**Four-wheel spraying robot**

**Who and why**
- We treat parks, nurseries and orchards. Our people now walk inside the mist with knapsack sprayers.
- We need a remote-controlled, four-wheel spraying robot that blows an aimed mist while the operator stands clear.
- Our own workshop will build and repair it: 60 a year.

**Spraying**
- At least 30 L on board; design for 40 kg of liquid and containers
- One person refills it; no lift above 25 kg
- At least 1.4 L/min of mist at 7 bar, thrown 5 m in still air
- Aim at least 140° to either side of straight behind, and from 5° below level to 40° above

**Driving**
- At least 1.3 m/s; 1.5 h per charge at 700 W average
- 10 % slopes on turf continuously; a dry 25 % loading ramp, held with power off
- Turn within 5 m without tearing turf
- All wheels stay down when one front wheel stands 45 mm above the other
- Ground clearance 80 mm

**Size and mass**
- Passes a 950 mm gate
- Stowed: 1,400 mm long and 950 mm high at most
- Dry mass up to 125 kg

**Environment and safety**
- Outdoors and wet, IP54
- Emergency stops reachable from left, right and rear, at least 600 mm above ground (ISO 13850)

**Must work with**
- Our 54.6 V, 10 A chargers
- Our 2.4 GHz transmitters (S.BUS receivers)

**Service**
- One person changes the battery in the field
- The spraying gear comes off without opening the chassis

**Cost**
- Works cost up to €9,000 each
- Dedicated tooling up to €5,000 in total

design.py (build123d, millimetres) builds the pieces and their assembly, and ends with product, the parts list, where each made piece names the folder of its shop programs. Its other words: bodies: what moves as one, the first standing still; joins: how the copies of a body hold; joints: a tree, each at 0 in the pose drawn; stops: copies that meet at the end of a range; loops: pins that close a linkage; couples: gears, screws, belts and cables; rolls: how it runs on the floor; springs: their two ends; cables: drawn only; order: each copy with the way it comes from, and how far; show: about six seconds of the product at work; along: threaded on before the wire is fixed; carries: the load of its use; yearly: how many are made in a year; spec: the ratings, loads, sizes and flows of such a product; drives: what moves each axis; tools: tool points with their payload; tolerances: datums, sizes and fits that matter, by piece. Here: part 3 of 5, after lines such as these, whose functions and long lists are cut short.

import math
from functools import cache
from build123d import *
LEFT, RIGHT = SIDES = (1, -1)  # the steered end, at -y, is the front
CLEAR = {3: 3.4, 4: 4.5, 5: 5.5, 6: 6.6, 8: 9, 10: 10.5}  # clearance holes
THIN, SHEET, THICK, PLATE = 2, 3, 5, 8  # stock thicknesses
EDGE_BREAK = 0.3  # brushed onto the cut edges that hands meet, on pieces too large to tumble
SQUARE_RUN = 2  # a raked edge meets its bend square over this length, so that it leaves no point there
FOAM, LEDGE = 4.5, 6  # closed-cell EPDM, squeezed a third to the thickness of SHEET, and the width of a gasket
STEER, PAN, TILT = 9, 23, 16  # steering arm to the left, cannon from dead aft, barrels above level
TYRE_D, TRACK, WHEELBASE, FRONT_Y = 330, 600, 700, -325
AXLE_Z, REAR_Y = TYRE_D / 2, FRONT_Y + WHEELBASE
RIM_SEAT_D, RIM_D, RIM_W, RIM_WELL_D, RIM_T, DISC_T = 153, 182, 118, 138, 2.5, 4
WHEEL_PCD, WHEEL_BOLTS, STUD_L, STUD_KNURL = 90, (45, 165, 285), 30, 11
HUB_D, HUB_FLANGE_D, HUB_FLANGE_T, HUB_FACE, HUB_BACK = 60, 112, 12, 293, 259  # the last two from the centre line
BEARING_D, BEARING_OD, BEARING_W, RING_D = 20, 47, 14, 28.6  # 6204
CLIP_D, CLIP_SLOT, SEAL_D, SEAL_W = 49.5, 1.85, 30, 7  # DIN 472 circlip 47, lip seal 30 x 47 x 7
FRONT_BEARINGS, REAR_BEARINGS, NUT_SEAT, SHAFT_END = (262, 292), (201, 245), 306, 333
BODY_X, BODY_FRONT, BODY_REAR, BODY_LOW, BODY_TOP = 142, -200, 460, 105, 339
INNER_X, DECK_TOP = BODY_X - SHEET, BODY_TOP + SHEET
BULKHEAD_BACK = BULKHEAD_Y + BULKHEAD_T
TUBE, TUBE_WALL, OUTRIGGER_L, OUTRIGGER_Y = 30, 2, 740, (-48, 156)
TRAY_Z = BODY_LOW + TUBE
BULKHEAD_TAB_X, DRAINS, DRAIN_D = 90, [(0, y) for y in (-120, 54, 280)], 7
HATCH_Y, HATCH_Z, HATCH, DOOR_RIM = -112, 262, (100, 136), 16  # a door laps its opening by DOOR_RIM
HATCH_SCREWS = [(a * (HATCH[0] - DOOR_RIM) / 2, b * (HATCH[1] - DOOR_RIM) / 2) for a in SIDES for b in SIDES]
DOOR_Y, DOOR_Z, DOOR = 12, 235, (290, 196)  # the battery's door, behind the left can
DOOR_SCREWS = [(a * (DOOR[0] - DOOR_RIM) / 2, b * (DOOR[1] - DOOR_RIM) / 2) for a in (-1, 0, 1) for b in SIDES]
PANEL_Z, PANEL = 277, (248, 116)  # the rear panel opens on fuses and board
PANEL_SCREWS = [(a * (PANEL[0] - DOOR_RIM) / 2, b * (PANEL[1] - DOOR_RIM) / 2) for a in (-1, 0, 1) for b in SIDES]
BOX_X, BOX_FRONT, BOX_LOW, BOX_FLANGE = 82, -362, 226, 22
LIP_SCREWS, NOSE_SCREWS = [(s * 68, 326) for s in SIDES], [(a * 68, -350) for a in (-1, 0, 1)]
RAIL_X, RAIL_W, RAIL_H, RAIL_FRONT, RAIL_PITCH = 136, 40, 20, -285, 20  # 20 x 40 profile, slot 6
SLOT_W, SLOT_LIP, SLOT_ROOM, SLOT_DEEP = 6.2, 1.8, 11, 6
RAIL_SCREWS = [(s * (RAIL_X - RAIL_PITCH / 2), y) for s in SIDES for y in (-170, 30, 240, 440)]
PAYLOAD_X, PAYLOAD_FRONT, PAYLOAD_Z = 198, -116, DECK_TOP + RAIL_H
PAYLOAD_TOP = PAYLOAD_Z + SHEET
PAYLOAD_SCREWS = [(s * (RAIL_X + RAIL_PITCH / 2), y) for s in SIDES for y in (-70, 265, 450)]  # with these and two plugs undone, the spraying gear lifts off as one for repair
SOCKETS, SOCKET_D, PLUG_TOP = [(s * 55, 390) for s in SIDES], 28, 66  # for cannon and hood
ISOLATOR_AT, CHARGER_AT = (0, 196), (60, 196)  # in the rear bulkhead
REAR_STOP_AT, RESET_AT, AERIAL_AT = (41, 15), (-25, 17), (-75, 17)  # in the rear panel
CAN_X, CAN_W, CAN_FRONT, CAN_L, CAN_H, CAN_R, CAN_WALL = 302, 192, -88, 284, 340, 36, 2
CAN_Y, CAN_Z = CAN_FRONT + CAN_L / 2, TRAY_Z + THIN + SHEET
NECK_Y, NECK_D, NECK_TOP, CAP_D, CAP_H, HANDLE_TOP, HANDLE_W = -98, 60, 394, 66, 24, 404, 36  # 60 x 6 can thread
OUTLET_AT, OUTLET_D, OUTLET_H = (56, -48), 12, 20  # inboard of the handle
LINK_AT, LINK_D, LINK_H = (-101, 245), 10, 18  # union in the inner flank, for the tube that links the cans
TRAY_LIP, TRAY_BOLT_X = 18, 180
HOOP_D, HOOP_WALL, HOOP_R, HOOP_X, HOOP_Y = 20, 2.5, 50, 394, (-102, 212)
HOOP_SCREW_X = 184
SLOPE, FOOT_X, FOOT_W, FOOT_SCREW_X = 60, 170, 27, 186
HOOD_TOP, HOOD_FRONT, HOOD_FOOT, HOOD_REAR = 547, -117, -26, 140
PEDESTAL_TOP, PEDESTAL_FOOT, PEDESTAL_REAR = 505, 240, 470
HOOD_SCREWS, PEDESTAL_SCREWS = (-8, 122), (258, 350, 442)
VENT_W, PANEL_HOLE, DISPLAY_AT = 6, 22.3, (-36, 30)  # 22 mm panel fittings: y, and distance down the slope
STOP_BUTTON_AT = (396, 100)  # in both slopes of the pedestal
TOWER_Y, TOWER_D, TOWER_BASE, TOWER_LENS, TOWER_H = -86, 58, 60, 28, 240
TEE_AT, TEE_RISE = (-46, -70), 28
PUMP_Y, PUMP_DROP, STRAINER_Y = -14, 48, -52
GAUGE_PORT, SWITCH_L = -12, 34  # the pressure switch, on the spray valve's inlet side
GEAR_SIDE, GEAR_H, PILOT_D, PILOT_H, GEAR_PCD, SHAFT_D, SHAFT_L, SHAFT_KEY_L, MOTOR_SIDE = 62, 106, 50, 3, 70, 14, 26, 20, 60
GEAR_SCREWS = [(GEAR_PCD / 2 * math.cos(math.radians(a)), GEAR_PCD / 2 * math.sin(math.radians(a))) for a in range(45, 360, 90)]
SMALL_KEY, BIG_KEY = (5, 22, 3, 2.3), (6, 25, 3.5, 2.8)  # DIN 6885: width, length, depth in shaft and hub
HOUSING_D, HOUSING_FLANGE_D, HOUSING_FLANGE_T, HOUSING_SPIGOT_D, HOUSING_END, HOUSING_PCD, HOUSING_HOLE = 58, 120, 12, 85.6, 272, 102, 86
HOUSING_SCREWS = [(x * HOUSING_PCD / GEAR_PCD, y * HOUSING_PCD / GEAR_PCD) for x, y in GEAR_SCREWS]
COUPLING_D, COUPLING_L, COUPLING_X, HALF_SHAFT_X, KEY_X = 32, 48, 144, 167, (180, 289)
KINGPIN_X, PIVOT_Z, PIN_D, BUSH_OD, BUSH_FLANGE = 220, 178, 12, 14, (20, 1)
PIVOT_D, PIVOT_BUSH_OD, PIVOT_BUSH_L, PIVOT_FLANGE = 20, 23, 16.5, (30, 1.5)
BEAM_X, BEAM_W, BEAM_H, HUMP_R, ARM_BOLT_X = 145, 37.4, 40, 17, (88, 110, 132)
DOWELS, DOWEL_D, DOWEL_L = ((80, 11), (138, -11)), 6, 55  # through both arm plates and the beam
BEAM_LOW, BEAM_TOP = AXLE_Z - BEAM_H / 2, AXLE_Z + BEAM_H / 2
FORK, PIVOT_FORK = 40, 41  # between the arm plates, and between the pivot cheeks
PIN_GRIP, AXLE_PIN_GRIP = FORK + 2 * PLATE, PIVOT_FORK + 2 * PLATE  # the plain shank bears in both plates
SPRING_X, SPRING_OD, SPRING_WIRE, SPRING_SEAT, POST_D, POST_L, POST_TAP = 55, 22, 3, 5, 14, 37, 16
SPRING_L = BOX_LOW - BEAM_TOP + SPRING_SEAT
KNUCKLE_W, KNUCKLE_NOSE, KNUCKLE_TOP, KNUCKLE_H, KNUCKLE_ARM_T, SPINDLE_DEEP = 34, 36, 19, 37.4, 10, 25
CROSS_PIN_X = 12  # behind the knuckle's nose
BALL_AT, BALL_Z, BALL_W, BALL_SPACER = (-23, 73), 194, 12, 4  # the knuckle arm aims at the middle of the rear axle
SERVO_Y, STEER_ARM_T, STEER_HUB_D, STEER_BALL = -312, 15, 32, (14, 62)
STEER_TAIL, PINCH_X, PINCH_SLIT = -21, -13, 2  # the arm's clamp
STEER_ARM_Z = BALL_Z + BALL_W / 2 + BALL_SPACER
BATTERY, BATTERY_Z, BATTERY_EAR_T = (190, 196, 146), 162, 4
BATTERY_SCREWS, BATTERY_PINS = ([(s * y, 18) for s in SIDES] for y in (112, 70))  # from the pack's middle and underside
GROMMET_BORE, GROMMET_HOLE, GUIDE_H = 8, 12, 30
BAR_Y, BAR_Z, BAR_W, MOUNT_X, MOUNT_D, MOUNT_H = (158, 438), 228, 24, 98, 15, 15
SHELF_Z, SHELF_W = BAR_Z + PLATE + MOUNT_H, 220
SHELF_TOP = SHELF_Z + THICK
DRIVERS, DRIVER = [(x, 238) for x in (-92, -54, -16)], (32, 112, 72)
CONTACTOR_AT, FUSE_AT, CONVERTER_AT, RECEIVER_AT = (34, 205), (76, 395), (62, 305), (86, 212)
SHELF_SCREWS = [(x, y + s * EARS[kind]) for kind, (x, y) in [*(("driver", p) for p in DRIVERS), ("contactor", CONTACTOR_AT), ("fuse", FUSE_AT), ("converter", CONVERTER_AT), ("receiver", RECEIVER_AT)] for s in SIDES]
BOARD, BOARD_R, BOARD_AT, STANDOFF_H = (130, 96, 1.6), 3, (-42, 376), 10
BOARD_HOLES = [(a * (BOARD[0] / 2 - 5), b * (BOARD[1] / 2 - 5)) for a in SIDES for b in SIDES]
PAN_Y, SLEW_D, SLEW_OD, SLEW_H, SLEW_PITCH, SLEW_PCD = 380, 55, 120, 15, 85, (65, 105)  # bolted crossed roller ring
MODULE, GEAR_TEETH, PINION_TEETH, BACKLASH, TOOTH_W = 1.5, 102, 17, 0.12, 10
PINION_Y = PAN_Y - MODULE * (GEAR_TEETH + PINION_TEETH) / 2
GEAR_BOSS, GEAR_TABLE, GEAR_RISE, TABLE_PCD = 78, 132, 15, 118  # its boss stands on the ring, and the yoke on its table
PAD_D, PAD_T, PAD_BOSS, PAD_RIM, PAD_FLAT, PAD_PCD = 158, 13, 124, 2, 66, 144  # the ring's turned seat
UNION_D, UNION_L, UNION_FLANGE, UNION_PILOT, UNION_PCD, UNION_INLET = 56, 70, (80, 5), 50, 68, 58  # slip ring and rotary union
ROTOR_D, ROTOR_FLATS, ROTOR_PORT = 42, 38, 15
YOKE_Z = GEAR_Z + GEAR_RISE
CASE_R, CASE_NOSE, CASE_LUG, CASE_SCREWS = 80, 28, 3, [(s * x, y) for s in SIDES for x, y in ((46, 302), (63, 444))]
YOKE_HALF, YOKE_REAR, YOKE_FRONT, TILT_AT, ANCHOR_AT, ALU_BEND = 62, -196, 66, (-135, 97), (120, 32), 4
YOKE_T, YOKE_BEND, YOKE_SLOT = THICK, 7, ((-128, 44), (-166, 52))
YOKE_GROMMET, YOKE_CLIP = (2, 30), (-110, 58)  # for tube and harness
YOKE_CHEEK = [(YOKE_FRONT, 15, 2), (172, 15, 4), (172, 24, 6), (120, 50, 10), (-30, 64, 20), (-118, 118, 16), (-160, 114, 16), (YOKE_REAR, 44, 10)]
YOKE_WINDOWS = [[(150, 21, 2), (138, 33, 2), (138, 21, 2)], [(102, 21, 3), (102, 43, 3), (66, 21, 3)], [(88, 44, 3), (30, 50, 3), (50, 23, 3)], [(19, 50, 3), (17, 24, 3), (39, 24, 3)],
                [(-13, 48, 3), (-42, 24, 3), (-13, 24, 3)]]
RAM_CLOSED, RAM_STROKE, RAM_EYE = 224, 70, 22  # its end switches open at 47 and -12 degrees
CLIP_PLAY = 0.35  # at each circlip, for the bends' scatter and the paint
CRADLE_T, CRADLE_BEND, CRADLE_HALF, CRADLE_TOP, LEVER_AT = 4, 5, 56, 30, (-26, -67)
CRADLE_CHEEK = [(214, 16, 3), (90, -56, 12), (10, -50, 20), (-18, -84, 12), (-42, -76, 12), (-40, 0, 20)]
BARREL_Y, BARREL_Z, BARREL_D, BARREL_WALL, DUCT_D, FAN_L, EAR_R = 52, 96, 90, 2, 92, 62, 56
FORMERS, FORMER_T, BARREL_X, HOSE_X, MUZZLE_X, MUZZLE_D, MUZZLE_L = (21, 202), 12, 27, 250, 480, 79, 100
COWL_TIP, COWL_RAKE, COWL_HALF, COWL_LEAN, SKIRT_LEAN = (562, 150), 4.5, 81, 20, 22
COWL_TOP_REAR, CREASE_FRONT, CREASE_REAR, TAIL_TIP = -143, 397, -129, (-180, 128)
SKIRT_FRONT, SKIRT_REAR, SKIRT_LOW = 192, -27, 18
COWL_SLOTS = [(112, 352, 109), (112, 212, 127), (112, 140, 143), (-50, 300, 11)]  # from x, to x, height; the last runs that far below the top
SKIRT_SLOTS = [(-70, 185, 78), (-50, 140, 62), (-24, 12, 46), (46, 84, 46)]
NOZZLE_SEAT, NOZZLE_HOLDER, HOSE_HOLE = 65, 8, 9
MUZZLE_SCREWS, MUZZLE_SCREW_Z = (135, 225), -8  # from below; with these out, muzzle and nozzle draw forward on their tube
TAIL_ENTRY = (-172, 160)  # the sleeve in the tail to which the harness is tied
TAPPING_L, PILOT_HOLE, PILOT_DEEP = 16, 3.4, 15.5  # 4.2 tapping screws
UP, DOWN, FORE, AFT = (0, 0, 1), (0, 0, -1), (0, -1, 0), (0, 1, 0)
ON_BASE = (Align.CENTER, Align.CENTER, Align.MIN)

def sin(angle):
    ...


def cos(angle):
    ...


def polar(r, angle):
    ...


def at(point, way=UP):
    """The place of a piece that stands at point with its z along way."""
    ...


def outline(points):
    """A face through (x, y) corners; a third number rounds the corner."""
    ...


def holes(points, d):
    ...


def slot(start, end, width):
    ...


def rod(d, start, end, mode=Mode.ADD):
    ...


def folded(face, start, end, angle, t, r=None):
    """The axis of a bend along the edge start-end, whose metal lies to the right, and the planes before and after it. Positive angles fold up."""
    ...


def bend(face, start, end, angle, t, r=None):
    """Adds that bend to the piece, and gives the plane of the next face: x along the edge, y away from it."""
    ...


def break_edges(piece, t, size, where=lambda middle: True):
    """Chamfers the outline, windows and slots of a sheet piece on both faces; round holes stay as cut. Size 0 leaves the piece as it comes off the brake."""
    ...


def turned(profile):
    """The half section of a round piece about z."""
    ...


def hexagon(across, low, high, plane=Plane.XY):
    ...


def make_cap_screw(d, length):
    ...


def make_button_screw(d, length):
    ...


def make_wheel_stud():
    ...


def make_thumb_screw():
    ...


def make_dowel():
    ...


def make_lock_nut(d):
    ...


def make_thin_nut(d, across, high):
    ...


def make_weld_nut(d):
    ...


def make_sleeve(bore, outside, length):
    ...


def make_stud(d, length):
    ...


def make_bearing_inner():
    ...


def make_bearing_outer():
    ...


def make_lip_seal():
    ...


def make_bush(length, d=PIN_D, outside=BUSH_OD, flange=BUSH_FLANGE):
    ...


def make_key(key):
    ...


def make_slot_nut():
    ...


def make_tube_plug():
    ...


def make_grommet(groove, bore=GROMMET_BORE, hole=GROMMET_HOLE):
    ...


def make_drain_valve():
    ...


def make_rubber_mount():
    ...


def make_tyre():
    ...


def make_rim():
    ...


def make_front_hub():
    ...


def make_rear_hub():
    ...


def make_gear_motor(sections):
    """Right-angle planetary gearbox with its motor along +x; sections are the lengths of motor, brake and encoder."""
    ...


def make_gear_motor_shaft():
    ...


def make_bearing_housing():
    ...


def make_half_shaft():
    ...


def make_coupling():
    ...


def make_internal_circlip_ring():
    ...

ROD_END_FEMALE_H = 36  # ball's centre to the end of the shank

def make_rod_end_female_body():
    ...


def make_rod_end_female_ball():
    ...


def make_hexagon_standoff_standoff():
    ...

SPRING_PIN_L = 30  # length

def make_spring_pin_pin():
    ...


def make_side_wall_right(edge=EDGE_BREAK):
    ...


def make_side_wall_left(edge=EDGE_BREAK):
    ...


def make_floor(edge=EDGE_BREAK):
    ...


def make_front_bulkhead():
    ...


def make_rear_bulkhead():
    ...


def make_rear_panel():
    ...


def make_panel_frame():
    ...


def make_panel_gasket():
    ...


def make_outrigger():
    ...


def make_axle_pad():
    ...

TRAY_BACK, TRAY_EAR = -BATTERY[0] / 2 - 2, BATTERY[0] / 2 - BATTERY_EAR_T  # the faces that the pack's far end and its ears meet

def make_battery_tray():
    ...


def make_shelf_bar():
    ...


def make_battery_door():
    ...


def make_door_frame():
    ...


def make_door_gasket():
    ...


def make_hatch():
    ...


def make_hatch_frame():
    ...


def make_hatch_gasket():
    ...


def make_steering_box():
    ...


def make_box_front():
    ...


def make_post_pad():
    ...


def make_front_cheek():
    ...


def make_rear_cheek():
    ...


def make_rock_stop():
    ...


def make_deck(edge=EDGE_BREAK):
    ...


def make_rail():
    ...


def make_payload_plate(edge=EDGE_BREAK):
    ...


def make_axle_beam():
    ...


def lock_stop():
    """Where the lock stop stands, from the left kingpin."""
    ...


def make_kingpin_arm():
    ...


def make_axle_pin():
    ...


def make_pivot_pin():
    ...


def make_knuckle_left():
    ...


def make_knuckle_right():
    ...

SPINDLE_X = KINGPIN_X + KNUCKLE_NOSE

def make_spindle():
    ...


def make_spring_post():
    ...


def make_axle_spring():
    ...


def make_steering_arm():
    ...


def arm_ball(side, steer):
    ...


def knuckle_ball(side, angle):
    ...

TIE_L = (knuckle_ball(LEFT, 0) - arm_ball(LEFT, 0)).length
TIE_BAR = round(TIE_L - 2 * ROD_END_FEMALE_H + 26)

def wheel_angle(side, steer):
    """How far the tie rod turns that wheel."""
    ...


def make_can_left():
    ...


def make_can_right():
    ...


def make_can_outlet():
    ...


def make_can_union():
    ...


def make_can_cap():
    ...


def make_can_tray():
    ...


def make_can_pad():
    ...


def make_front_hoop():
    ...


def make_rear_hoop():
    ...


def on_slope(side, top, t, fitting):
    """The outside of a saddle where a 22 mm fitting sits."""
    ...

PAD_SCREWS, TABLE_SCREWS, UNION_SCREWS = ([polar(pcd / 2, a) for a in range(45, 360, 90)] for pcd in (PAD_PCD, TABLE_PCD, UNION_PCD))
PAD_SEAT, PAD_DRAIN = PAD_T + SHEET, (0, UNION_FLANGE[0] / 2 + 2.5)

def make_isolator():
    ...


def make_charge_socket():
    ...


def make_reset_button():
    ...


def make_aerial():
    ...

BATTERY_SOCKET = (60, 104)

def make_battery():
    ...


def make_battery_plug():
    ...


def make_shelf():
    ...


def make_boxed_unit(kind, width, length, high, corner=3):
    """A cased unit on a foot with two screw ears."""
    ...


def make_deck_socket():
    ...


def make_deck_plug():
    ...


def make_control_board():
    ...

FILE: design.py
@cache
def make_gear_case_left():
    roof, wall, lugs = YOKE_Z - PEDESTAL_TOP - 1, 2.2, [(x, y - PAN_Y) for x, y in CASE_SCREWS]
    with BuildPart() as case:  # each half draws out sideways from under the yoke
        with BuildSketch():
            Circle(CASE_R + wall)
            with Locations((0, PINION_Y - PAN_Y)):
                Circle(CASE_NOSE + wall)
        extrude(amount=roof)
        with BuildSketch():
            with Locations(*lugs):
                Circle(11)
            holes(lugs, CLEAR[4])
        extrude(amount=CASE_LUG)
        with BuildSketch():
            Circle(CASE_R)
            with Locations((0, PINION_Y - PAN_Y)):
                Circle(CASE_NOSE)
        extrude(amount=roof - 2, mode=Mode.SUBTRACT)
        Hole(GEAR_TABLE / 2 + 1)
        split(bisect_by=Plane.YZ.offset(0.1))
    return case.part


@cache
def make_gear_case_right():
    return mirror(make_gear_case_left(), Plane.YZ)


ROTOR_TOP = YOKE_Z + YOKE_T + 1 - PEDESTAL_TOP + PAD_SEAT


@cache
def make_slip_ring():
    across, t = UNION_FLANGE
    with BuildPart() as housing:  # hangs under the ring pad, z = 0, with its liquid inlet to +y
        revolve(turned([(0, -UNION_L), (UNION_D, -UNION_L, 1), (UNION_D, -t), (across, -t), (across, 0), (UNION_PILOT, 0), (UNION_PILOT, PAD_T, 0.5), (ROTOR_D + 0.1, PAD_T),
                        (ROTOR_D + 0.1, -30), (ROTOR_D + 4.1, -30), (ROTOR_D + 4.1, -40), (0, -40)]))
        rod(14, (0, 0, -UNION_INLET), (0, UNION_D / 2 + 10, -UNION_INLET))
        rod(6, (0, -3, -UNION_INLET), (0, UNION_D, -UNION_INLET), Mode.SUBTRACT)
        rod(7, (0, 0, -UNION_INLET - 4), (0, 0, 0), Mode.SUBTRACT)
        with Locations(*UNION_SCREWS):
            Hole(CLEAR[4] / 2)
    return housing.part


@cache
def make_slip_ring_rotor():
    with BuildPart() as rotor:  # the yoke's floor drives it by two flats; its tracks and seals are left out
        revolve(turned([(0, -39.9), (ROTOR_D + 4, -39.9), (ROTOR_D + 4, -30.1), (ROTOR_D, -30.1), (ROTOR_D, ROTOR_TOP, 0.5), (0, ROTOR_TOP)]))
        with Locations(*[(s * (ROTOR_FLATS / 2 + 5), 0, ROTOR_TOP) for s in SIDES]):
            Box(10, ROTOR_D, 2 * (YOKE_T + 3), mode=Mode.SUBTRACT)
        rod(7, (0, 0, -40), (0, 0, 24), Mode.SUBTRACT)
        rod(6, (0, 0, 20), (0, ROTOR_PORT, 20), Mode.SUBTRACT)
        rod(7, (0, ROTOR_PORT, 16), (0, ROTOR_PORT, ROTOR_TOP), Mode.SUBTRACT)
    return rotor.part


# Tilt

@cache
def make_yoke(edge=EDGE_BREAK):
    half, root = YOKE_HALF - YOKE_BEND, YOKE_T + YOKE_BEND
    with BuildSketch() as drive:
        Circle(ROTOR_D / 2 + 0.5)
        Rectangle(ROTOR_FLATS + 0.8, 2 * ROTOR_D, mode=Mode.INTERSECT)
    with BuildPart() as yoke:
        with BuildSketch():
            add(outline([(YOKE_REAR, -half), (YOKE_FRONT, -half), (YOKE_FRONT, half), (YOKE_REAR, half)]))
            add(drive.sketch, mode=Mode.SUBTRACT)
            holes(TABLE_SCREWS, CLEAR[5])
            with PolarLocations(SLEW_PCD[0] / 2, 8, 22.5):
                Circle(CLEAR[5] / 2, mode=Mode.SUBTRACT)
        extrude(amount=YOKE_T)
        for s in SIDES:
            laid = lambda points: [(s * x, z - root, *r) for x, z, *r in points]
            with BuildSketch(bend(Plane.XY, *[(x, s * half) for x in (YOKE_REAR, YOKE_FRONT)[::s]], 90, YOKE_T, YOKE_BEND)):
                add(outline(laid([(YOKE_FRONT, root), *YOKE_CHEEK, (YOKE_REAR, root)])))
                for window in YOKE_WINDOWS:
                    add(outline(laid(window)), mode=Mode.SUBTRACT)
                slot(*laid(YOKE_SLOT), YOKE_T)
                holes(laid([TILT_AT, ANCHOR_AT]), PIN_D + 0.1)
                holes(laid([YOKE_GROMMET]), GROMMET_HOLE)
                if s == RIGHT:
                    holes(laid([YOKE_CLIP]), 5)
            extrude(amount=YOKE_T)
        break_edges(yoke, YOKE_T, edge)
    return yoke.part


def cross_shaft(span):
    """A 12 mm shaft with DIN 471 circlip grooves outside span."""
    groove = span / 2 + CLIP_PLAY
    half = [(PIN_D - 0.03, groove), (11.5, groove), (11.5, groove + 1.1), (PIN_D - 0.03, groove + 1.1), (PIN_D - 0.03, span / 2 + 4, 0.8), (0, span / 2 + 4)]
    return [*((d, -z, *c) for d, z, *c in half[::-1]), *half]


TILT_SHAFT, LEVER_PIN = cross_shaft(2 * (YOKE_HALF + YOKE_T)), cross_shaft(2 * CRADLE_HALF)
SPACER_TUBE = (16, 1.5)
ANCHOR_SPACER, LEVER_SPACER = (x - RAM_EYE / 2 - 0.4 for x in (YOKE_HALF, CRADLE_HALF - CRADLE_T))


@cache
def make_tilt_shaft():
    with BuildPart() as shaft:
        revolve(turned(TILT_SHAFT))
    return shaft.part


@cache
def make_lever_pin():
    with BuildPart() as pin:
        revolve(turned(LEVER_PIN))
    return pin.part


@cache
def make_anchor_spacer():
    return make_sleeve(SPACER_TUBE[0] - 2 * SPACER_TUBE[1], SPACER_TUBE[0], ANCHOR_SPACER)


@cache
def make_lever_spacer():
    return make_sleeve(SPACER_TUBE[0] - 2 * SPACER_TUBE[1], SPACER_TUBE[0], LEVER_SPACER)


@cache
def make_ram_case():
    with BuildPart() as case:  # rear eye at the origin with its pin along y, rod to +z, motor at -y
        with BuildSketch(Plane.XY.offset(16)):
            with Locations((0, -16)):
                SlotCenterToCenter(32, 38, rotation=90)
        extrude(amount=28)
        fillet(case.edges().filter_by(Plane.XY), 2.5)
        Box(RAM_EYE, RAM_EYE, 16, align=ON_BASE)
        rod(RAM_EYE, (0, -RAM_EYE / 2, 0), (0, RAM_EYE / 2, 0))
        rod(PIN_D + 0.2, (0, -RAM_EYE, 0), (0, RAM_EYE, 0), Mode.SUBTRACT)
        rod(31, (0, 0, 44), (0, 0, RAM_CLOSED - 20))
        rod(31, (0, -32, 44), (0, -32, 100))
        rod(RAM_EYE + 0.2, (0, 0, 44), (0, 0, RAM_CLOSED), Mode.SUBTRACT)
    return case.part


@cache
def make_ram_rod():
    with BuildPart() as ram:  # front eye at the origin
        revolve(turned([(0, 45 - RAM_CLOSED), (RAM_EYE, 45 - RAM_CLOSED), (RAM_EYE, 12, 2), (0, 12)]))
        rod(PIN_D + 0.2, (0, -RAM_EYE, 0), (0, RAM_EYE, 0), Mode.SUBTRACT)
    return ram.part


# Cannon

CRADLE_SCREWS = [(x + FORMER_T / 2, s * 22) for x in FORMERS for s in SIDES]
ELBOW_AT, ELBOW_RISE, ELBOW_DEEP = (96, 8), 20, 26


@cache
def make_cradle():
    web, half, root = Plane.XY.offset(CRADLE_TOP - CRADLE_T), CRADLE_HALF - CRADLE_T - CRADLE_BEND, CRADLE_TOP - CRADLE_T - CRADLE_BEND
    rear, front = CRADLE_CHEEK[-1][0], CRADLE_CHEEK[0][0] + 4
    with BuildPart() as cradle:
        with BuildSketch(web):
            add(outline([(rear, -half), (front, -half), (front, half), (rear, half)]))
            holes(CRADLE_SCREWS, CLEAR[4])
            with Locations((118, 0)):
                RectangleRounded(120, 50, 15, mode=Mode.SUBTRACT)
        extrude(amount=CRADLE_T)
        for s in SIDES:
            laid = lambda points: [(s * x, root - z, *r) for x, z, *r in points]
            with BuildSketch(bend(web, *[(x, s * half) for x in (rear, front)[::s]], -90, CRADLE_T, CRADLE_BEND)):
                add(outline(laid([(front, root), (front, root - 14, 4), *CRADLE_CHEEK[1:], (rear, root)])))
                holes(laid([(0, 0)]), BUSH_OD)
                holes(laid([LEVER_AT]), PIN_D + 0.1)
                if s == LEFT:
                    holes(laid([ELBOW_AT]), 14.4)
            extrude(amount=CRADLE_T)
    return cradle.part


@cache
def make_nozzle_elbow():
    with BuildPart() as elbow:
        revolve(turned([(0, -ELBOW_DEEP), (13, -ELBOW_DEEP), (13, -13), (14, -13), (14, 0), (15, 0), (15, ELBOW_RISE + 8, 2), (0, ELBOW_RISE + 8)]))
        hexagon(17, 0, 5)
        rod(13, (0, 0, ELBOW_RISE), (22, 0, ELBOW_RISE))
        rod(6, (0, 0, ELBOW_RISE), (22, 0, ELBOW_RISE), Mode.SUBTRACT)
        rod(6, (0, 0, -ELBOW_DEEP), (0, 0, ELBOW_RISE + 3), Mode.SUBTRACT)
        rod(8, (0, 0, -ELBOW_DEEP), (0, 0, 14 - ELBOW_DEEP), Mode.SUBTRACT)
    return elbow.part


@cache
def make_nozzle_branch():
    with BuildPart() as branch:  # its stem plugs into the elbow
        with BuildSketch():
            SlotCenterToCenter(12, 12, rotation=90)
        extrude(amount=-22)
        rod(8, (0, 0, 0), (0, 0, 14))
        rod(5, (0, 0, 14), (0, 0, -8), Mode.SUBTRACT)
        for s in SIDES:
            rod(6, (0, s * 6, -22), (0, s * 6, -4), Mode.SUBTRACT)
        rod(4, (0, -6, -7), (0, 6, -7), Mode.SUBTRACT)
    return branch.part


COWL = Plane((COWL_TIP[0], 0, COWL_TIP[1]), x_dir=(cos(COWL_RAKE), 0, -sin(COWL_RAKE)), z_dir=(sin(COWL_RAKE), 0, cos(COWL_RAKE))).offset(-THIN)
COWL_FLAT, COWL_L = COWL_HALF - 3, COWL_TIP[0] - COWL_TOP_REAR
FLANKS = {s: folded(COWL, (-s, s * COWL_FLAT), (s, s * COWL_FLAT), COWL_LEAN - 90, THIN)[2] for s in SIDES}


def meets(plane, x, z):
    """The point of a flank or skirt that the side view has at x, z."""
    n, o = plane.z_dir, plane.origin
    return Vector(x, o.Y - (n.X * (x - o.X) + n.Z * (z - o.Z)) / n.Y, z)


def flat(plane, x, z, *corner):
    p = plane.to_local_coords(meets(plane, x, z))
    return p.X, p.Y, *corner


def skirt_plane(s):
    front, rear = (meets(FLANKS[s], x, BARREL_Z) for x in (CREASE_FRONT, CREASE_REAR))
    along = (front - rear).normalized()
    return Plane(meets(FLANKS[s], 0, BARREL_Z), along, along.cross(Vector(0, -s * sin(SKIRT_LEAN), -cos(SKIRT_LEAN))) * s)


SKIRTS = {s: skirt_plane(s) for s in SIDES}
FLANK_SCREWS = [(x + FORMER_T / 2, 150) for x in FORMERS]
GRILLE_SCREWS = [(-157, 140), (-139, 176)]
SKIRT_SCREWS = [(x + FORMER_T / 2, 46) for x in FORMERS]
CROWN_SCREWS = [x + FORMER_T / 2 - COWL_TIP[0] for x in FORMERS]


@cache
def make_cowl(edge=EDGE_BREAK):
    with BuildPart() as cowl:
        with BuildSketch(COWL):
            add(outline([(-COWL_L, -COWL_FLAT), (0, -COWL_FLAT), (0, COWL_FLAT), (-COWL_L, COWL_FLAT)]))
            holes([(x, 0) for x in CROWN_SCREWS], CLEAR[4])
        extrude(amount=THIN)
        for s in SIDES:
            flank = bend(COWL, *[(x, s * COWL_FLAT) for x in (-COWL_L, 0)[::s]], COWL_LEAN - 90, THIN)
            with BuildSketch(flank):
                add(outline([(0, 0), (0, 8, 2), flat(flank, CREASE_FRONT, BARREL_Z, 4), flat(flank, CREASE_REAR, BARREL_Z, 4), flat(flank, *TAIL_TIP, 4),
                             (-s * COWL_L, SQUARE_RUN, 4), (-s * COWL_L, 0)]))
                for start, end, z in COWL_SLOTS[:-1]:
                    slot(flat(flank, start, z), flat(flank, end, z), 5)
                start, end = (x - COWL_TIP[0] for x in COWL_SLOTS[-1][:2])
                slot((s * start, COWL_SLOTS[-1][2]), (s * end, COWL_SLOTS[-1][2]), 5)
                holes([flat(flank, *p) for p in (*FLANK_SCREWS, *GRILLE_SCREWS)], CLEAR[4])
            extrude(amount=THIN)
        break_edges(cowl, THIN, edge)
    return cowl.part


@cache
def make_skirt(edge=EDGE_BREAK):
    plane, top = SKIRTS[RIGHT], BARREL_Z - 0.5
    with BuildPart() as skirt:
        with BuildSketch():
            add(outline([flat(plane, CREASE_FRONT, top, 1.5), flat(plane, SKIRT_FRONT, SKIRT_LOW, 6), flat(plane, SKIRT_REAR, SKIRT_LOW, 6), flat(plane, CREASE_REAR, top, 2)]))
            for start, end, z in SKIRT_SLOTS:
                slot(flat(plane, start, z), flat(plane, end, z), 4)
            holes([flat(plane, *p) for p in SKIRT_SCREWS], CLEAR[4])
        extrude(amount=THIN)
        break_edges(skirt, THIN, edge)
    return skirt.part


def shell_screws(planes, points):
    """Where screws meet the inside of both flanks or skirts, each with its way out."""
    return [(meets(planes[s], *p), planes[s].z_dir) for s in SIDES for p in points]


FORMER_SCREWS = [*shell_screws(FLANKS, FLANK_SCREWS), *((COWL.from_local_coords((x, 0)), COWL.z_dir) for x in CROWN_SCREWS), *shell_screws(SKIRTS, SKIRT_SCREWS)]
EAR_SCREWS = [(s * BARREL_Y, BARREL_Z + k * EAR_R) for s in SIDES for k in SIDES]


def fit_shell():
    """Trims the piece to the inside of cowl and skirts."""
    corners = [Plane(COWL.from_local_coords((0, s * (COWL_FLAT - 2))), z_dir=COWL.z_dir + FLANKS[s].z_dir) for s in SIDES]
    for plane in (COWL, *FLANKS.values(), *SKIRTS.values(), *corners):
        split(bisect_by=plane, keep=Keep.BOTTOM)


def former(x):
    """The bulkhead at x that holds both barrels and carries the shell."""
    with Locations((x, 0, CRADLE_TOP)):
        Box(FORMER_T, 260, 180, align=(Align.MIN, Align.CENTER, Align.MIN))
    fit_shell()
    for point, way in [*FORMER_SCREWS, *((Vector(u, y, CRADLE_TOP), Vector(DOWN)) for u, y in CRADLE_SCREWS)]:
        if x < point.X < x + FORMER_T:
            rod(PILOT_HOLE, point + way, point - way * PILOT_DEEP, Mode.SUBTRACT)
    rod(20, (x, 0, 146), (x + FORMER_T, 0, 146), Mode.SUBTRACT)


@cache
def make_fan_former():
    socket = FORMERS[0] + 2 * FORMER_T
    with BuildPart() as part:
        former(FORMERS[0])
        for s in SIDES:
            axis = Plane((0, s * BARREL_Y, BARREL_Z), x_dir=UP, z_dir=(1, 0, 0))
            rod(BARREL_D + 6, axis.offset(BARREL_X).origin, axis.offset(socket).origin)
            throat = [(0, FORMERS[0]), (DUCT_D, FORMERS[0]), (BARREL_D - 2 * BARREL_WALL, BARREL_X), (BARREL_D + 0.4, BARREL_X), (BARREL_D + 0.4, socket - 1), (BARREL_D + 2, socket), (0, socket)]
            add(axis * Solid.revolve(turned(throat), 360, Axis.Z), mode=Mode.SUBTRACT)
        for y, z in EAR_SCREWS:
            rod(PILOT_HOLE, (FORMERS[0], y, z), (FORMERS[0] + FORMER_T, y, z), Mode.SUBTRACT)
    return part.part


@cache
def make_barrel_former():
    with BuildPart() as part:
        former(FORMERS[1])
        for s in SIDES:
            rod(BARREL_D + 0.4, (FORMERS[1], s * BARREL_Y, BARREL_Z), (FORMERS[1] + FORMER_T, s * BARREL_Y, BARREL_Z), Mode.SUBTRACT)
    return part.part


BARREL_L = MUZZLE_X - BARREL_X


@cache
def make_barrel():
    with BuildPart() as barrel:
        Cylinder(BARREL_D / 2, BARREL_L, align=ON_BASE)
        Hole(BARREL_D / 2 - BARREL_WALL)
        chamfer(barrel.edges().filter_by(GeomType.CIRCLE), EDGE_BREAK)
        rod(HOSE_HOLE, (0, 0, HOSE_X - BARREL_X), (-BARREL_D, 0, HOSE_X - BARREL_X), Mode.SUBTRACT)
        for a in MUZZLE_SCREWS:
            rod(CLEAR[4], *((*polar(r, a), BARREL_L + MUZZLE_SCREW_Z) for r in (0, BARREL_D)), Mode.SUBTRACT)
    return barrel.part


@cache
def make_muzzle():
    spigot = BARREL_D - 2 * BARREL_WALL - 0.4
    with BuildPart() as muzzle:
        revolve(turned([(spigot - 4, -15), (spigot, -15, 0.6), (spigot, 0), (BARREL_D - 1, 0), (BARREL_D - 5, 8), (MUZZLE_D, MUZZLE_L, 0.8), (MUZZLE_D - 4.4, MUZZLE_L), (spigot - 4.6, 6)]))
        with BuildSketch(Plane.XY.offset(NOZZLE_SEAT - NOZZLE_HOLDER)):  # nozzle holder on three vanes
            Circle(9)
            with PolarLocations(MUZZLE_D / 4 + 2.5, 3):
                Rectangle(MUZZLE_D / 2 - 4.4, 2.5)
            holes([(0, 0)], CLEAR[10])
        extrude(amount=NOZZLE_HOLDER)
        for a in MUZZLE_SCREWS:
            inner, wall, outer = ((*polar(r, a), MUZZLE_SCREW_Z) for r in (BARREL_D / 2 - TAPPING_L, spigot / 2 - 1, BARREL_D / 2))
            rod(9, inner, wall)
            rod(PILOT_HOLE, inner, outer, Mode.SUBTRACT)
    return muzzle.part


@cache
def make_nozzle():
    with BuildPart() as nozzle:
        revolve(turned([(0, -28), (8, -28), (8, -14), (10, -14), (10, 0), (12, 0), (12, 20, 3), (0, 20)]))
        hexagon(14, 0, 8)
        rod(6, (0, 0, -28), (0, 0, 16), Mode.SUBTRACT)
        Hole(0.5)
    return nozzle.part

@cache
def make_fan_case():
    with BuildPart() as case:  # outlet face at z = 0
        revolve(turned([(DUCT_D, 0), (DUCT_D + 4, 0), (DUCT_D + 4, 8 - FAN_L), (DUCT_D + 9, -FAN_L), (DUCT_D + 5, -FAN_L), (DUCT_D, 8 - FAN_L)]))
        with BuildSketch():
            Circle(DUCT_D / 2 + 4.5)
            SlotCenterToCenter(2 * EAR_R, 13)
            holes([(s * EAR_R, 0) for s in SIDES], CLEAR[4])
            holes([(0, 0)], DUCT_D + 1)
        extrude(amount=-4)
        revolve(turned([(0, 0), (40, 0), (40, -30), (6.1, -30), (6.1, -10), (0, -10)]))
        with BuildSketch(Plane.XY.offset(-24)):
            with PolarLocations(DUCT_D / 4 + 10, 4, 45):
                Rectangle(DUCT_D / 2 - 18, 2)
        extrude(amount=20)
        with BuildSketch(Plane.XY.offset(-FAN_L - 2)):  # finger guard: gaps of 5.5, 13 from the blades
            for r in range(DUCT_D // 2 + 4, 7, -7):
                Circle(r)
                Circle(r - 1.5, mode=Mode.SUBTRACT)
            with PolarLocations(0, 2, 45, 180):
                Rectangle(DUCT_D + 6, 1.5)
        extrude(amount=-1.5)
        revolve(turned([(DUCT_D + 5.6, -FAN_L), (DUCT_D + 7.4, -FAN_L), (DUCT_D + 7.4, -FAN_L - 2), (DUCT_D + 5.6, -FAN_L - 2)]))
    return case.part


@cache
def make_fan_rotor():
    with BuildPart() as blade:  # left-handed: turning anticlockwise about z, it blows along z
        for r, pitch in ((18, 52), (DUCT_D / 2 - 3, 32)):
            with BuildSketch(Plane.YZ.offset(r)):
                with Locations((0, -42)):
                    Rectangle(22, 1.6, rotation=-pitch)
        loft()
    with BuildPart() as rotor:
        revolve(turned([(0, -10), (6, -10), (6, -31), (40, -31), (40, -52), (24, -FAN_L + 2), (0, -FAN_L)]))
        with PolarLocations(0, 7):
            add(blade.part)
    return rotor.part


@cache
def make_tail_grille():
    top, low, (x, z) = (COWL_TOP_REAR + 6, 212), (-66, 47), TAIL_TIP
    with BuildPart() as grille:
        with BuildSketch(Plane.XZ):
            add(outline([top, (x + 2, z), low, (low[0] + 3, low[1] + 4), (x + 8, z + 1), (top[0] + 5, top[1])]))
        extrude(amount=130, both=True)
        with Locations(*[(-160, s * 42, h) for s in SIDES for h in range(137, 196, 11)]):
            Box(60, 68, 6, mode=Mode.SUBTRACT)
        with Locations(*[(along, s * 42, 80) for s in SIDES for along in range(-160, -76, 13)]):
            Box(7, 68, 92, mode=Mode.SUBTRACT)
        for point, way in shell_screws(FLANKS, GRILLE_SCREWS):
            rod(24, point + way, point - way * (PILOT_DEEP + 2))
            rod(PILOT_HOLE, point + way * 2, point - way * PILOT_DEEP, Mode.SUBTRACT)
        for d, mode in ((GROMMET_BORE + 5, Mode.ADD), (GROMMET_BORE + 0.6, Mode.SUBTRACT)):
            rod(d, (TAIL_ENTRY[0], 0, TAIL_ENTRY[1]), (TAIL_ENTRY[0] + 26, 0, TAIL_ENTRY[1]), mode)
        fit_shell()
    return grille.part


# Places

def across(s):
    """z outward on that side, x forward."""
    return Plane((0, 0, 0), x_dir=FORE, z_dir=(s, 0, 0)).location


def point(place, *local):
    return tuple(round(v, 3) for v in (place * Pos(*local)).position)


def way(place, *local):
    return tuple(round(v, 5) for v in (place * Pos(*local)).position - place.position)


UPRIGHT, FLIP = Rot(90, 0, 0), Rot(180, 0, 0)
REAR = {s: Pos(0, REAR_Y, AXLE_Z) * across(s) for s in SIDES}
KNUCKLES = {s: Pos(s * KINGPIN_X, FRONT_Y, AXLE_Z) * Rot(0, 0, wheel_angle(s, STEER)) for s in SIDES}
FRONT = {s: KNUCKLES[s] * Pos(-s * KINGPIN_X, 0, 0) * across(s) for s in SIDES}
WHEELS = [*REAR.values(), *FRONT.values()]
BEARINGS = [w * Pos(0, 0, x) for w, xs in zip(WHEELS, (REAR_BEARINGS, REAR_BEARINGS, FRONT_BEARINGS, FRONT_BEARINGS)) for x in xs]
PIVOT = Pos(0, FRONT_Y, PIVOT_Z) * UPRIGHT
PINS = [Pos(s * KINGPIN_X, FRONT_Y, AXLE_Z) for s in SIDES]
ARMS = [Pos(s * KINGPIN_X, FRONT_Y, z + PLATE / 2) * Rot(0, 90 - s * 90, 0) * Pos(0, 0, -PLATE / 2) for z in (BEAM_TOP, BEAM_LOW - PLATE) for s in SIDES]
SERVO = Plane((0, SERVO_Y, BOX_LOW + SHEET), x_dir=AFT, z_dir=DOWN).location
STEER_ARM = Pos(0, SERVO_Y, STEER_ARM_Z) * Rot(0, 0, 90 + STEER)
BALLS = {s: (arm_ball(s, STEER), knuckle_ball(s, wheel_angle(s, STEER))) for s in SIDES}
TIES = {s: Plane(inner, x_dir=outer - inner, z_dir=UP).location for s, (inner, outer) in BALLS.items()}
ROD_ENDS = [tie * end for tie in TIES.values() for end in (Pos(), Pos(TIE_L, 0, 0) * Rot(0, 0, 180))]
BALL_STACKS = [place * flip for place, flip in zip(ROD_ENDS, (FLIP, Pos()) * 2)]  # z toward the screw's head
CANS = {s: Pos(s * CAN_X, CAN_Y, 0) for s in SIDES}
TURRET = Pos(0, PAN_Y, YOKE_Z) * Rot(0, 0, 90 + PAN)
PINION = Pos(0, PINION_Y, 0) * Rot(0, 0, 90 + (180 + (180 - PAN) * GEAR_TEETH) / PINION_TEETH)
CANNON = TURRET * Pos(TILT_AT[0], 0, TILT_AT[1]) * Rot(0, -TILT, 0)
ANCHOR, LEVER = TURRET * Pos(ANCHOR_AT[0], 0, ANCHOR_AT[1]), CANNON * Pos(LEVER_AT[0], 0, LEVER_AT[1])
RAM_WAY, RAM_L = (LEVER.position - ANCHOR.position).normalized(), (LEVER.position - ANCHOR.position).length
RAM = Plane(ANCHOR.position, x_dir=Vector(way(TURRET, 0, 1, 0)).cross(RAM_WAY), z_dir=RAM_WAY).location
SHAFTS = [(place * UPRIGHT, half) for place, half in ((CANNON, YOKE_HALF + YOKE_T), (ANCHOR, YOKE_HALF + YOKE_T), (LEVER, CRADLE_HALF))]
DUCTS = [CANNON * Plane((0, s * BARREL_Y, BARREL_Z), x_dir=UP, z_dir=(1, 0, 0)).location for s in SIDES]
ELBOW = CANNON * Plane((ELBOW_AT[0], CRADLE_HALF, ELBOW_AT[1]), x_dir=DOWN, z_dir=AFT).location
DISPLAY = on_slope(RIGHT, HOOD_TOP, THIN, DISPLAY_AT)
TOWER, OUTLET = Pos(0, TOWER_Y, HOOD_TOP), Pos(*TEE_AT, HOOD_TOP)
COUPLER = OUTLET * at((0, 66, TEE_RISE), AFT)
PUMP_AXIS = HOOD_TOP - THIN - PUMP_DROP
VALVE, NIPPLE = Pos(0, PUMP_Y + 26, PUMP_AXIS - 36), Pos(0, STRAINER_Y, PUMP_AXIS - 42)
SIDE_HATCH, BATTERY_DOOR = Pos(-BODY_X, HATCH_Y, HATCH_Z) * across(RIGHT), Pos(BODY_X, DOOR_Y, DOOR_Z) * Plane.YZ.location
PACK, PRESSURE_SWITCH = Pos(0, DOOR_Y, BATTERY_Z), VALVE * at((13, 0, GAUGE_PORT), (1, 0, 0))
REAR_DOOR = Pos(0, BODY_REAR, PANEL_Z) * UPRIGHT  # z inward
ISOLATOR, CHARGER = (Pos(x, BODY_REAR, z) * UPRIGHT * FLIP for x, z in (ISOLATOR_AT, CHARGER_AT))
REAR_STOP, RESET, AERIAL = (REAR_DOOR * Pos(*p, -THIN) * FLIP for p in (REAR_STOP_AT, RESET_AT, AERIAL_AT))
STOP_BUTTONS = [*(on_slope(s, PEDESTAL_TOP, SHEET, STOP_BUTTON_AT) for s in SIDES), REAR_STOP]
CAN_OUTLETS = {s: CANS[s] * Pos(-s * OUTLET_AT[0], OUTLET_AT[1], CAN_Z + CAN_H) for s in SIDES}
CAN_UNIONS = {s: CANS[s] * at((-s * CAN_W / 2, LINK_AT[0], CAN_Z + LINK_AT[1]), (-s, 0, 0)) for s in SIDES}
RING_PAD = Pos(0, PAN_Y, PEDESTAL_TOP - PAD_SEAT)
HARNESS_CLIP = TURRET * Pos(YOKE_CLIP[0], -YOKE_HALF - YOKE_T, YOKE_CLIP[1]) * UPRIGHT
MUZZLE_HEADS = [duct * at((*polar(BARREL_D / 2, a), MUZZLE_X + MUZZLE_SCREW_Z), (*polar(1, a), 0)) for duct in DUCTS for a in MUZZLE_SCREWS]
BOARD_POSTS = [Pos(BOARD_AT[0] + x, BOARD_AT[1] + y, SHELF_TOP) for x, y in BOARD_HOLES]
MOUNTS = [Pos(s * MOUNT_X, y, BAR_Z + PLATE) for s in SIDES for y in BAR_Y]
FEET = [(s * FOOT_SCREW_X, y, PAYLOAD_TOP + t) for ys, t in ((PEDESTAL_SCREWS, SHEET), (HOOD_SCREWS, THIN)) for s in SIDES for y in ys]
SHELL = [CANNON * at(p + n * THIN, n) for p, n in (*FORMER_SCREWS, *shell_screws(FLANKS, GRILLE_SCREWS))]
DRIVE_SECTIONS, SERVO_SECTIONS = (88, 36, 22), (76, 22)

if __name__ == "__main__":
    assembly = Compound(children=[
        Pos(0, 0, BODY_LOW - THIN) * make_floor(),  # Floor-1
        *[Pos(0, y, BODY_LOW + TUBE / 2) * make_outrigger() for y in OUTRIGGER_Y],  # Outrigger
        make_side_wall_left(),  # Side wall left-1
        make_side_wall_right(),  # Side wall right-1
        *[Pos(x, REAR_Y, AXLE_Z) * Plane.YZ.location * make_axle_pad() for x in (INNER_X - PLATE, -INNER_X)],  # Axle pad
        Pos(0, BULKHEAD_BACK, 0) * UPRIGHT * make_front_bulkhead(),  # Front bulkhead-1
        Pos(0, BODY_REAR, 0) * UPRIGHT * make_rear_bulkhead(),  # Rear bulkhead-1
        PACK * make_battery_tray(),  # Battery tray-1
        *[PACK * at((TRAY_EAR - SHEET, *p), (-1, 0, 0)) * make_weld_nut(6) for p in BATTERY_SCREWS],  # Battery nut
        *[Pos(x, y, BODY_TOP - SHEET) * FLIP * make_weld_nut(5) for x, y in RAIL_SCREWS],  # Rail nut
        *[Pos(0, y, BAR_Z) * make_shelf_bar() for y in BAR_Y],  # Shelf bar
        *[Pos(s * OUTRIGGER_L / 2, y, BODY_LOW + TUBE / 2) * across(s) * make_tube_plug() for s in SIDES for y in OUTRIGGER_Y],  # Tube plug
        *[Pos(*p, BODY_LOW) * make_drain_valve() for p in DRAINS],  # Drain valve
        SIDE_HATCH * Pos(0, 0, -SHEET - THICK) * make_hatch_frame(),  # Hatch frame-1
        SIDE_HATCH * Pos(0, 0, -SHEET) * make_hatch_gasket(),  # Hatch gasket-1
        SIDE_HATCH * make_hatch(),  # Hatch-1
        *[SIDE_HATCH * Pos(*p, THIN) * make_button_screw(4, 10) for p in HATCH_SCREWS],  # Hatch screw
        BATTERY_DOOR * Pos(0, 0, -SHEET - THICK) * make_door_frame(),  # Door frame-1
        BATTERY_DOOR * Pos(0, 0, -SHEET) * make_door_gasket(),  # Door gasket-1
        BATTERY_DOOR * make_battery_door(),  # Battery door-1
        *[BATTERY_DOOR * Pos(*p, THIN) * make_thumb_screw() for p in DOOR_SCREWS],  # Door screw
        REAR_DOOR * Pos(0, 0, SHEET) * make_panel_frame(),  # Panel frame-1
        REAR_DOOR * Pos(0, 0, SHEET - FOAM) * make_panel_gasket(),  # Panel gasket-1
        REAR_DOOR * Pos(0, 0, -THIN) * make_rear_panel(),  # Rear panel-1
        *[REAR_DOOR * Pos(*p, -THIN) * FLIP * make_button_screw(4, 10) for p in PANEL_SCREWS],  # Panel screw
        Pos(0, 0, BOX_LOW) * make_steering_box(),  # Steering box-1
        Pos(0, BOX_FRONT + SHEET, 0) * UPRIGHT * make_box_front(),  # Box front-1
        *[Pos(s * SPRING_X, FRONT_Y, BOX_LOW + SHEET) * make_post_pad() for s in SIDES],  # Post pad
        *[place * make_weld_nut(4) for place in (*(at((x, BOX_FRONT + SHEET, z), AFT) for x, z in LIP_SCREWS), *(at((*p, BODY_TOP - SHEET), DOWN) for p in NOSE_SCREWS))],  # Deck nut
        PIVOT * Pos(0, 0, PIVOT_FORK / 2) * make_front_cheek(),  # Front cheek-1
        PIVOT * Pos(0, 0, -PIVOT_FORK / 2 - PLATE) * make_rear_cheek(),  # Rear cheek-1
        *[PIVOT * Pos(0, 0, (PLATE - PIVOT_FORK) / 2) * Rot(0, 90 - s * 90, 0) * Pos(0, 0, -PLATE / 2) * make_rock_stop() for s in SIDES],  # Rock stop
        *[w * Pos(0, 0, INNER_X) * make_bearing_housing() for w in REAR.values()],  # Bearing housing
        *[w * Pos(x, y, BODY_X + HOUSING_FLANGE_T) * make_cap_screw(8, 25) for w in REAR.values() for x, y in HOUSING_SCREWS],  # Housing screw
        *[w * Pos(0, 0, HALF_SHAFT_X) * make_half_shaft() for w in REAR.values()],  # Half shaft
        *[place * make_bearing_inner() for place in BEARINGS],  # Wheel bearing inner ring
        *[place * make_bearing_outer() for place in BEARINGS],  # Wheel bearing outer ring
        *[place * Pos(0, 0, BEARING_W + 0.05) * make_internal_circlip_ring() for place in BEARINGS[1::2]],  # Bore circlip
        *[w * Pos(0, 0, HOUSING_END - SEAL_W) * make_lip_seal() for w in REAR.values()],  # Lip seal
        *[w * Pos(SHAFT_D / 2 - SMALL_KEY[2], 0, KEY_X[0]) * Rot(0, 90, 0) * make_key(SMALL_KEY) for w in REAR.values()],  # Coupling key
        *[w * Pos(BEARING_D / 2 - BIG_KEY[2], 0, KEY_X[1]) * Rot(0, 90, 0) * make_key(BIG_KEY) for w in REAR.values()],  # Hub key
        *[w * Pos(0, 0, COUPLING_X) * make_coupling() for w in REAR.values()],  # Coupling
        *[w * Pos(0, 0, INNER_X) * make_gear_motor(DRIVE_SECTIONS) for w in REAR.values()],  # Drive motor
        *[w * Pos(0, 0, INNER_X) * make_gear_motor_shaft() for w in REAR.values()],  # Drive motor shaft
        *[w * Pos(x, y, BODY_X + HOUSING_FLANGE_T) * make_cap_screw(5, 25) for w in REAR.values() for x, y in GEAR_SCREWS],  # Drive motor screw
        *[w * Pos(0, 0, HUB_BACK) * make_rear_hub() for w in REAR.values()],  # Rear hub
        *[w * Pos(0, 0, NUT_SEAT) * make_sleeve(17, 30, 3) for w in WHEELS],  # Hub washer
        *[w * Pos(0, 0, NUT_SEAT + 3) * make_lock_nut(16) for w in WHEELS],  # Axle nut
        *[w * Pos(*polar(WHEEL_PCD / 2, a), HUB_FACE - HUB_FLANGE_T) * FLIP * make_wheel_stud() for w in WHEELS for a in WHEEL_BOLTS],  # Wheel stud
        *[w * Pos(*polar(WHEEL_PCD / 2, a), HUB_FACE + DISC_T) * make_lock_nut(10) for w in WHEELS for a in WHEEL_BOLTS],  # Wheel nut
        *[w * Pos(0, 0, TRACK / 2) * make_rim() for w in WHEELS],  # Rim
        *[w * Pos(0, 0, TRACK / 2) * make_tyre() for w in WHEELS],  # Tyre
        SERVO * make_gear_motor(SERVO_SECTIONS),  # Steering servo-1
        SERVO * Rot(0, 0, -STEER) * make_gear_motor_shaft(),  # Steering servo shaft-1
        *[SERVO * Pos(x, y, SHEET) * make_cap_screw(5, 12) for x, y in GEAR_SCREWS],  # Steering servo screw
        STEER_ARM * make_steering_arm(),  # Steering arm-1
        STEER_ARM * at((PINCH_X, STEER_HUB_D / 2, STEER_ARM_T / 2), AFT) * make_cap_screw(8, 30),  # Pinch screw-1
        *[Pos(s * SPRING_X, FRONT_Y, BOX_LOW) * FLIP * make_spring_post() for s in SIDES],  # Spring post
        *[Pos(s * SPRING_X, FRONT_Y, BOX_LOW + SHEET + PLATE) * make_cap_screw(6, 25) for s in SIDES],  # Spring post screw
        *[Pos(s * SPRING_X, FRONT_Y, BOX_LOW - SPRING_L) * make_axle_spring() for s in SIDES],  # Axle spring
        PIVOT * Pos(0, 0, -BEAM_W / 2) * make_axle_beam(),  # Axle beam-1
        *[PIVOT * flip * Pos(0, 0, BEAM_W / 2) * make_bush(PIVOT_BUSH_L, PIVOT_D, PIVOT_BUSH_OD, PIVOT_FLANGE) for flip in (Pos(), FLIP)],  # Pivot bush
        PIVOT * Pos(0, 0, AXLE_PIN_GRIP / 2) * make_axle_pin(),  # Axle pin-1
        PIVOT * FLIP * Pos(0, 0, AXLE_PIN_GRIP / 2) * make_sleeve(17, 30, 3),  # Axle pin washer-1
        PIVOT * FLIP * Pos(0, 0, AXLE_PIN_GRIP / 2 + 3) * make_lock_nut(16),  # Axle pin nut-1
        *[place * Pos(0, 0, PIN_GRIP / 2) * make_pivot_pin() for place in PINS],  # Pivot pin
        *[place * FLIP * Pos(0, 0, PIN_GRIP / 2) * make_sleeve(10.5, 20, 2) for place in PINS],  # Pivot washer
        *[place * FLIP * Pos(0, 0, PIN_GRIP / 2 + 2) * make_lock_nut(10) for place in PINS],  # Pivot nut
        *[place * make_kingpin_arm() for place in ARMS],  # Kingpin arm
        *[Pos(s * x, FRONT_Y + y, AXLE_Z - DOWEL_L / 2) * make_dowel() for s in SIDES for x, y in DOWELS],  # Arm dowel
        *[at((s * (KINGPIN_X + lock_stop()[0]), FRONT_Y + lock_stop()[1], BEAM_TOP), DOWN) * make_cap_screw(6, 8) for s in SIDES],  # Lock stop screw
        *[Pos(s * x, FRONT_Y, BEAM_TOP + PLATE) * make_cap_screw(8, 70) for s in SIDES for x in ARM_BOLT_X],  # Arm bolt
        *[at((s * x, FRONT_Y, BEAM_LOW - PLATE), DOWN) * make_lock_nut(8) for s in SIDES for x in ARM_BOLT_X],  # Arm nut
        KNUCKLES[LEFT] * make_knuckle_left(),  # Knuckle left-1
        KNUCKLES[RIGHT] * make_knuckle_right(),  # Knuckle right-1
        *[k * end * make_bush(12) for k in KNUCKLES.values() for end in (Pos(0, 0, KNUCKLE_TOP), Pos(0, 0, KNUCKLE_TOP - KNUCKLE_H) * FLIP)],  # Kingpin bush
        *[w * Pos(0, 0, SPINDLE_X) * make_spindle() for w in FRONT.values()],  # Spindle
        *[w * Pos(SPRING_PIN_L / 2, 0, SPINDLE_X - CROSS_PIN_X) * Rot(0, 90, 0) * make_spring_pin_pin() for w in FRONT.values()],  # Spindle pin
        *[w * Pos(0, 0, HUB_BACK) * make_front_hub() for w in FRONT.values()],  # Front hub
        *[w * Pos(0, 0, FRONT_BEARINGS[0] + BEARING_W) * make_sleeve(20.2, 26, FRONT_BEARINGS[1] - FRONT_BEARINGS[0] - BEARING_W) for w in FRONT.values()],  # Bearing spacer
        *[place * Rot(90, 0, 0) * Rot(0, -90, 0) * make_rod_end_female_body() for place in ROD_ENDS],  # Rod end
        *[place * UPRIGHT * make_rod_end_female_ball() for place in ROD_ENDS],  # Rod end ball
        *[tie * at(((TIE_L + TIE_BAR) / 2, 0, 0), (1, 0, 0)) * make_stud(8, TIE_BAR) for tie in TIES.values()],  # Tie rod
        *[place * at((ROD_END_FEMALE_H, 0, 0), (1, 0, 0)) * make_thin_nut(8, 13, 4) for place in ROD_ENDS],  # Jam nut
        *[place * Pos(0, 0, -BALL_W / 2 - BALL_SPACER) * make_sleeve(8.2, 12, BALL_SPACER) for place in BALL_STACKS],  # Ball spacer
        *[place * Pos(0, 0, BALL_W / 2) * make_cap_screw(8, 30) for place in BALL_STACKS],  # Rod end screw
        *[PACK * at((TRAY_BACK - SHEET / 2, *p), (1, 0, 0)) * make_grommet(SHEET) for p in BATTERY_PINS],  # Battery grommet
        PACK * make_battery(),  # Battery-1
        PACK * Pos(BATTERY[0] / 2, *BATTERY_SOCKET) * make_battery_plug(),  # Battery plug-1
        *[PACK * at((BATTERY[0] / 2, *p), (1, 0, 0)) * make_cap_screw(6, 16) for p in BATTERY_SCREWS],  # Battery screw
        *[place * make_rubber_mount() for place in MOUNTS],  # Shelf mount
        Pos(0, 0, SHELF_Z) * make_shelf(),  # Shelf-1
        *[place * Pos(0, 0, MOUNT_H + THICK) * make_button_screw(4, 10) for place in MOUNTS],  # Shelf screw
        *[Pos(x, y, SHELF_TOP) * make_boxed_unit("driver", *DRIVER) for x, y in DRIVERS],  # Servo driver
        Pos(*CONTACTOR_AT, SHELF_TOP) * make_boxed_unit("contactor", 44, 44, 58, 16),  # Contactor-1
        Pos(*FUSE_AT, SHELF_TOP) * make_boxed_unit("fuse", 34, 52, 32),  # Fuse box-1
        Pos(*CONVERTER_AT, SHELF_TOP) * make_boxed_unit("converter", 72, 70, 32),  # Converter-1
        Pos(*RECEIVER_AT, SHELF_TOP) * make_boxed_unit("receiver", 28, 38, 14),  # Receiver-1
        *[Pos(x, y, SHELF_TOP + 3) * make_button_screw(4, 8) for x, y in SHELF_SCREWS],  # Unit screw
        *[place * make_hexagon_standoff_standoff() for place in BOARD_POSTS],  # Standoff
        Pos(*BOARD_AT, SHELF_TOP + STANDOFF_H) * make_control_board(),  # Control board-1
        *[place * Pos(0, 0, -THICK) * FLIP * make_cap_screw(3, 8) for place in BOARD_POSTS],  # Standoff screw
        *[place * Pos(0, 0, STANDOFF_H + BOARD[2]) * make_cap_screw(3, 6) for place in BOARD_POSTS],  # Board screw
        ISOLATOR * make_isolator(),  # Isolator-1
        CHARGER * make_charge_socket(),  # Charge socket-1
        RESET * make_reset_button(),  # Reset button-1
        AERIAL * Rot(0, 0, 180) * make_aerial(),  # Aerial-1
        AERIAL * FLIP * Pos(0, 0, THIN) * make_thin_nut(8, 13, 4),  # Aerial nut-1
        *[place * FLIP * Pos(0, 0, t) * make_thin_nut(22, 27, 5) for place, t in ((ISOLATOR, SHEET), (CHARGER, SHEET), (TOWER, THIN), (DISPLAY, THIN), (RESET, THIN))],  # Panel nut
        Pos(0, 0, BODY_TOP) * make_deck(),  # Deck-1
        *[place * make_button_screw(4, 10) for place in (*(at((x, BOX_FRONT - SHEET, z), FORE) for x, z in LIP_SCREWS), *(Pos(*p, DECK_TOP) for p in NOSE_SCREWS))],  # Deck screw
        Pos(*SOCKETS[0], DECK_TOP) * make_deck_socket(),  # Cannon socket-1
        Pos(*SOCKETS[0], DECK_TOP) * make_deck_plug(),  # Cannon plug-1
        Pos(*SOCKETS[1], DECK_TOP) * make_deck_socket(),  # Hood socket-1
        Pos(*SOCKETS[1], DECK_TOP) * make_deck_plug(),  # Hood plug-1
        *[Pos(*p, BODY_TOP) * FLIP * make_thin_nut(SOCKET_D, 34, 5) for p in SOCKETS],  # Socket nut
        *[Plane((s * RAIL_X, RAIL_FRONT, DECK_TOP + RAIL_H / 2), x_dir=(s, 0, 0), z_dir=AFT).location * make_rail() for s in SIDES],  # Rail
        *[Pos(x, y, PAYLOAD_Z - SLOT_DEEP) * make_cap_screw(5, 25) for x, y in RAIL_SCREWS],  # Rail screw
        *[Pos(x, y, PAYLOAD_Z - SLOT_LIP) * make_slot_nut() for x, y in PAYLOAD_SCREWS],  # Slot nut
        Pos(0, 0, PAYLOAD_Z) * make_payload_plate(),  # Payload plate-1
        *[Pos(x, y, PAYLOAD_Z) * FLIP * make_weld_nut(5) for x, y, _ in FEET],  # Foot nut
        *[Pos(s * HOOP_SCREW_X, y, PAYLOAD_Z) * FLIP * make_weld_nut(6) for y in HOOP_Y for s in SIDES],  # Hoop nut
        *[Pos(x, y, PAYLOAD_TOP) * make_button_screw(5, 8) for x, y in PAYLOAD_SCREWS],  # Payload screw
        *[CANS[s] * Pos(0, 0, TRAY_Z) * Rot(0, 0, 90 - s * 90) * make_can_tray() for s in SIDES],  # Can tray
        *[at((s * TRAY_BOLT_X, y, BODY_LOW), DOWN) * make_button_screw(6, 40) for s in SIDES for y in OUTRIGGER_Y],  # Tray bolt
        *[Pos(s * TRAY_BOLT_X, y, TRAY_Z + THIN) * make_lock_nut(6) for s in SIDES for y in OUTRIGGER_Y],  # Tray nut
        *[place * Pos(0, 0, TRAY_Z + THIN) * make_can_pad() for place in CANS.values()],  # Can pad
        CANS[LEFT] * Pos(0, 0, CAN_Z) * make_can_left(),  # Can left-1
        CANS[RIGHT] * Pos(0, 0, CAN_Z) * make_can_right(),  # Can right-1
        *[place * make_can_outlet() for place in CAN_OUTLETS.values()],  # Can outlet
        *[place * make_can_union() for place in CAN_UNIONS.values()],  # Can union
        *[place * Pos(0, NECK_Y, CAN_Z + NECK_TOP) * make_can_cap() for place in CANS.values()],  # Can cap
        Pos(0, HOOP_Y[0], 0) * make_front_hoop(),  # Front hoop-1
        Pos(0, HOOP_Y[1], 0) * make_rear_hoop(),  # Rear hoop-1
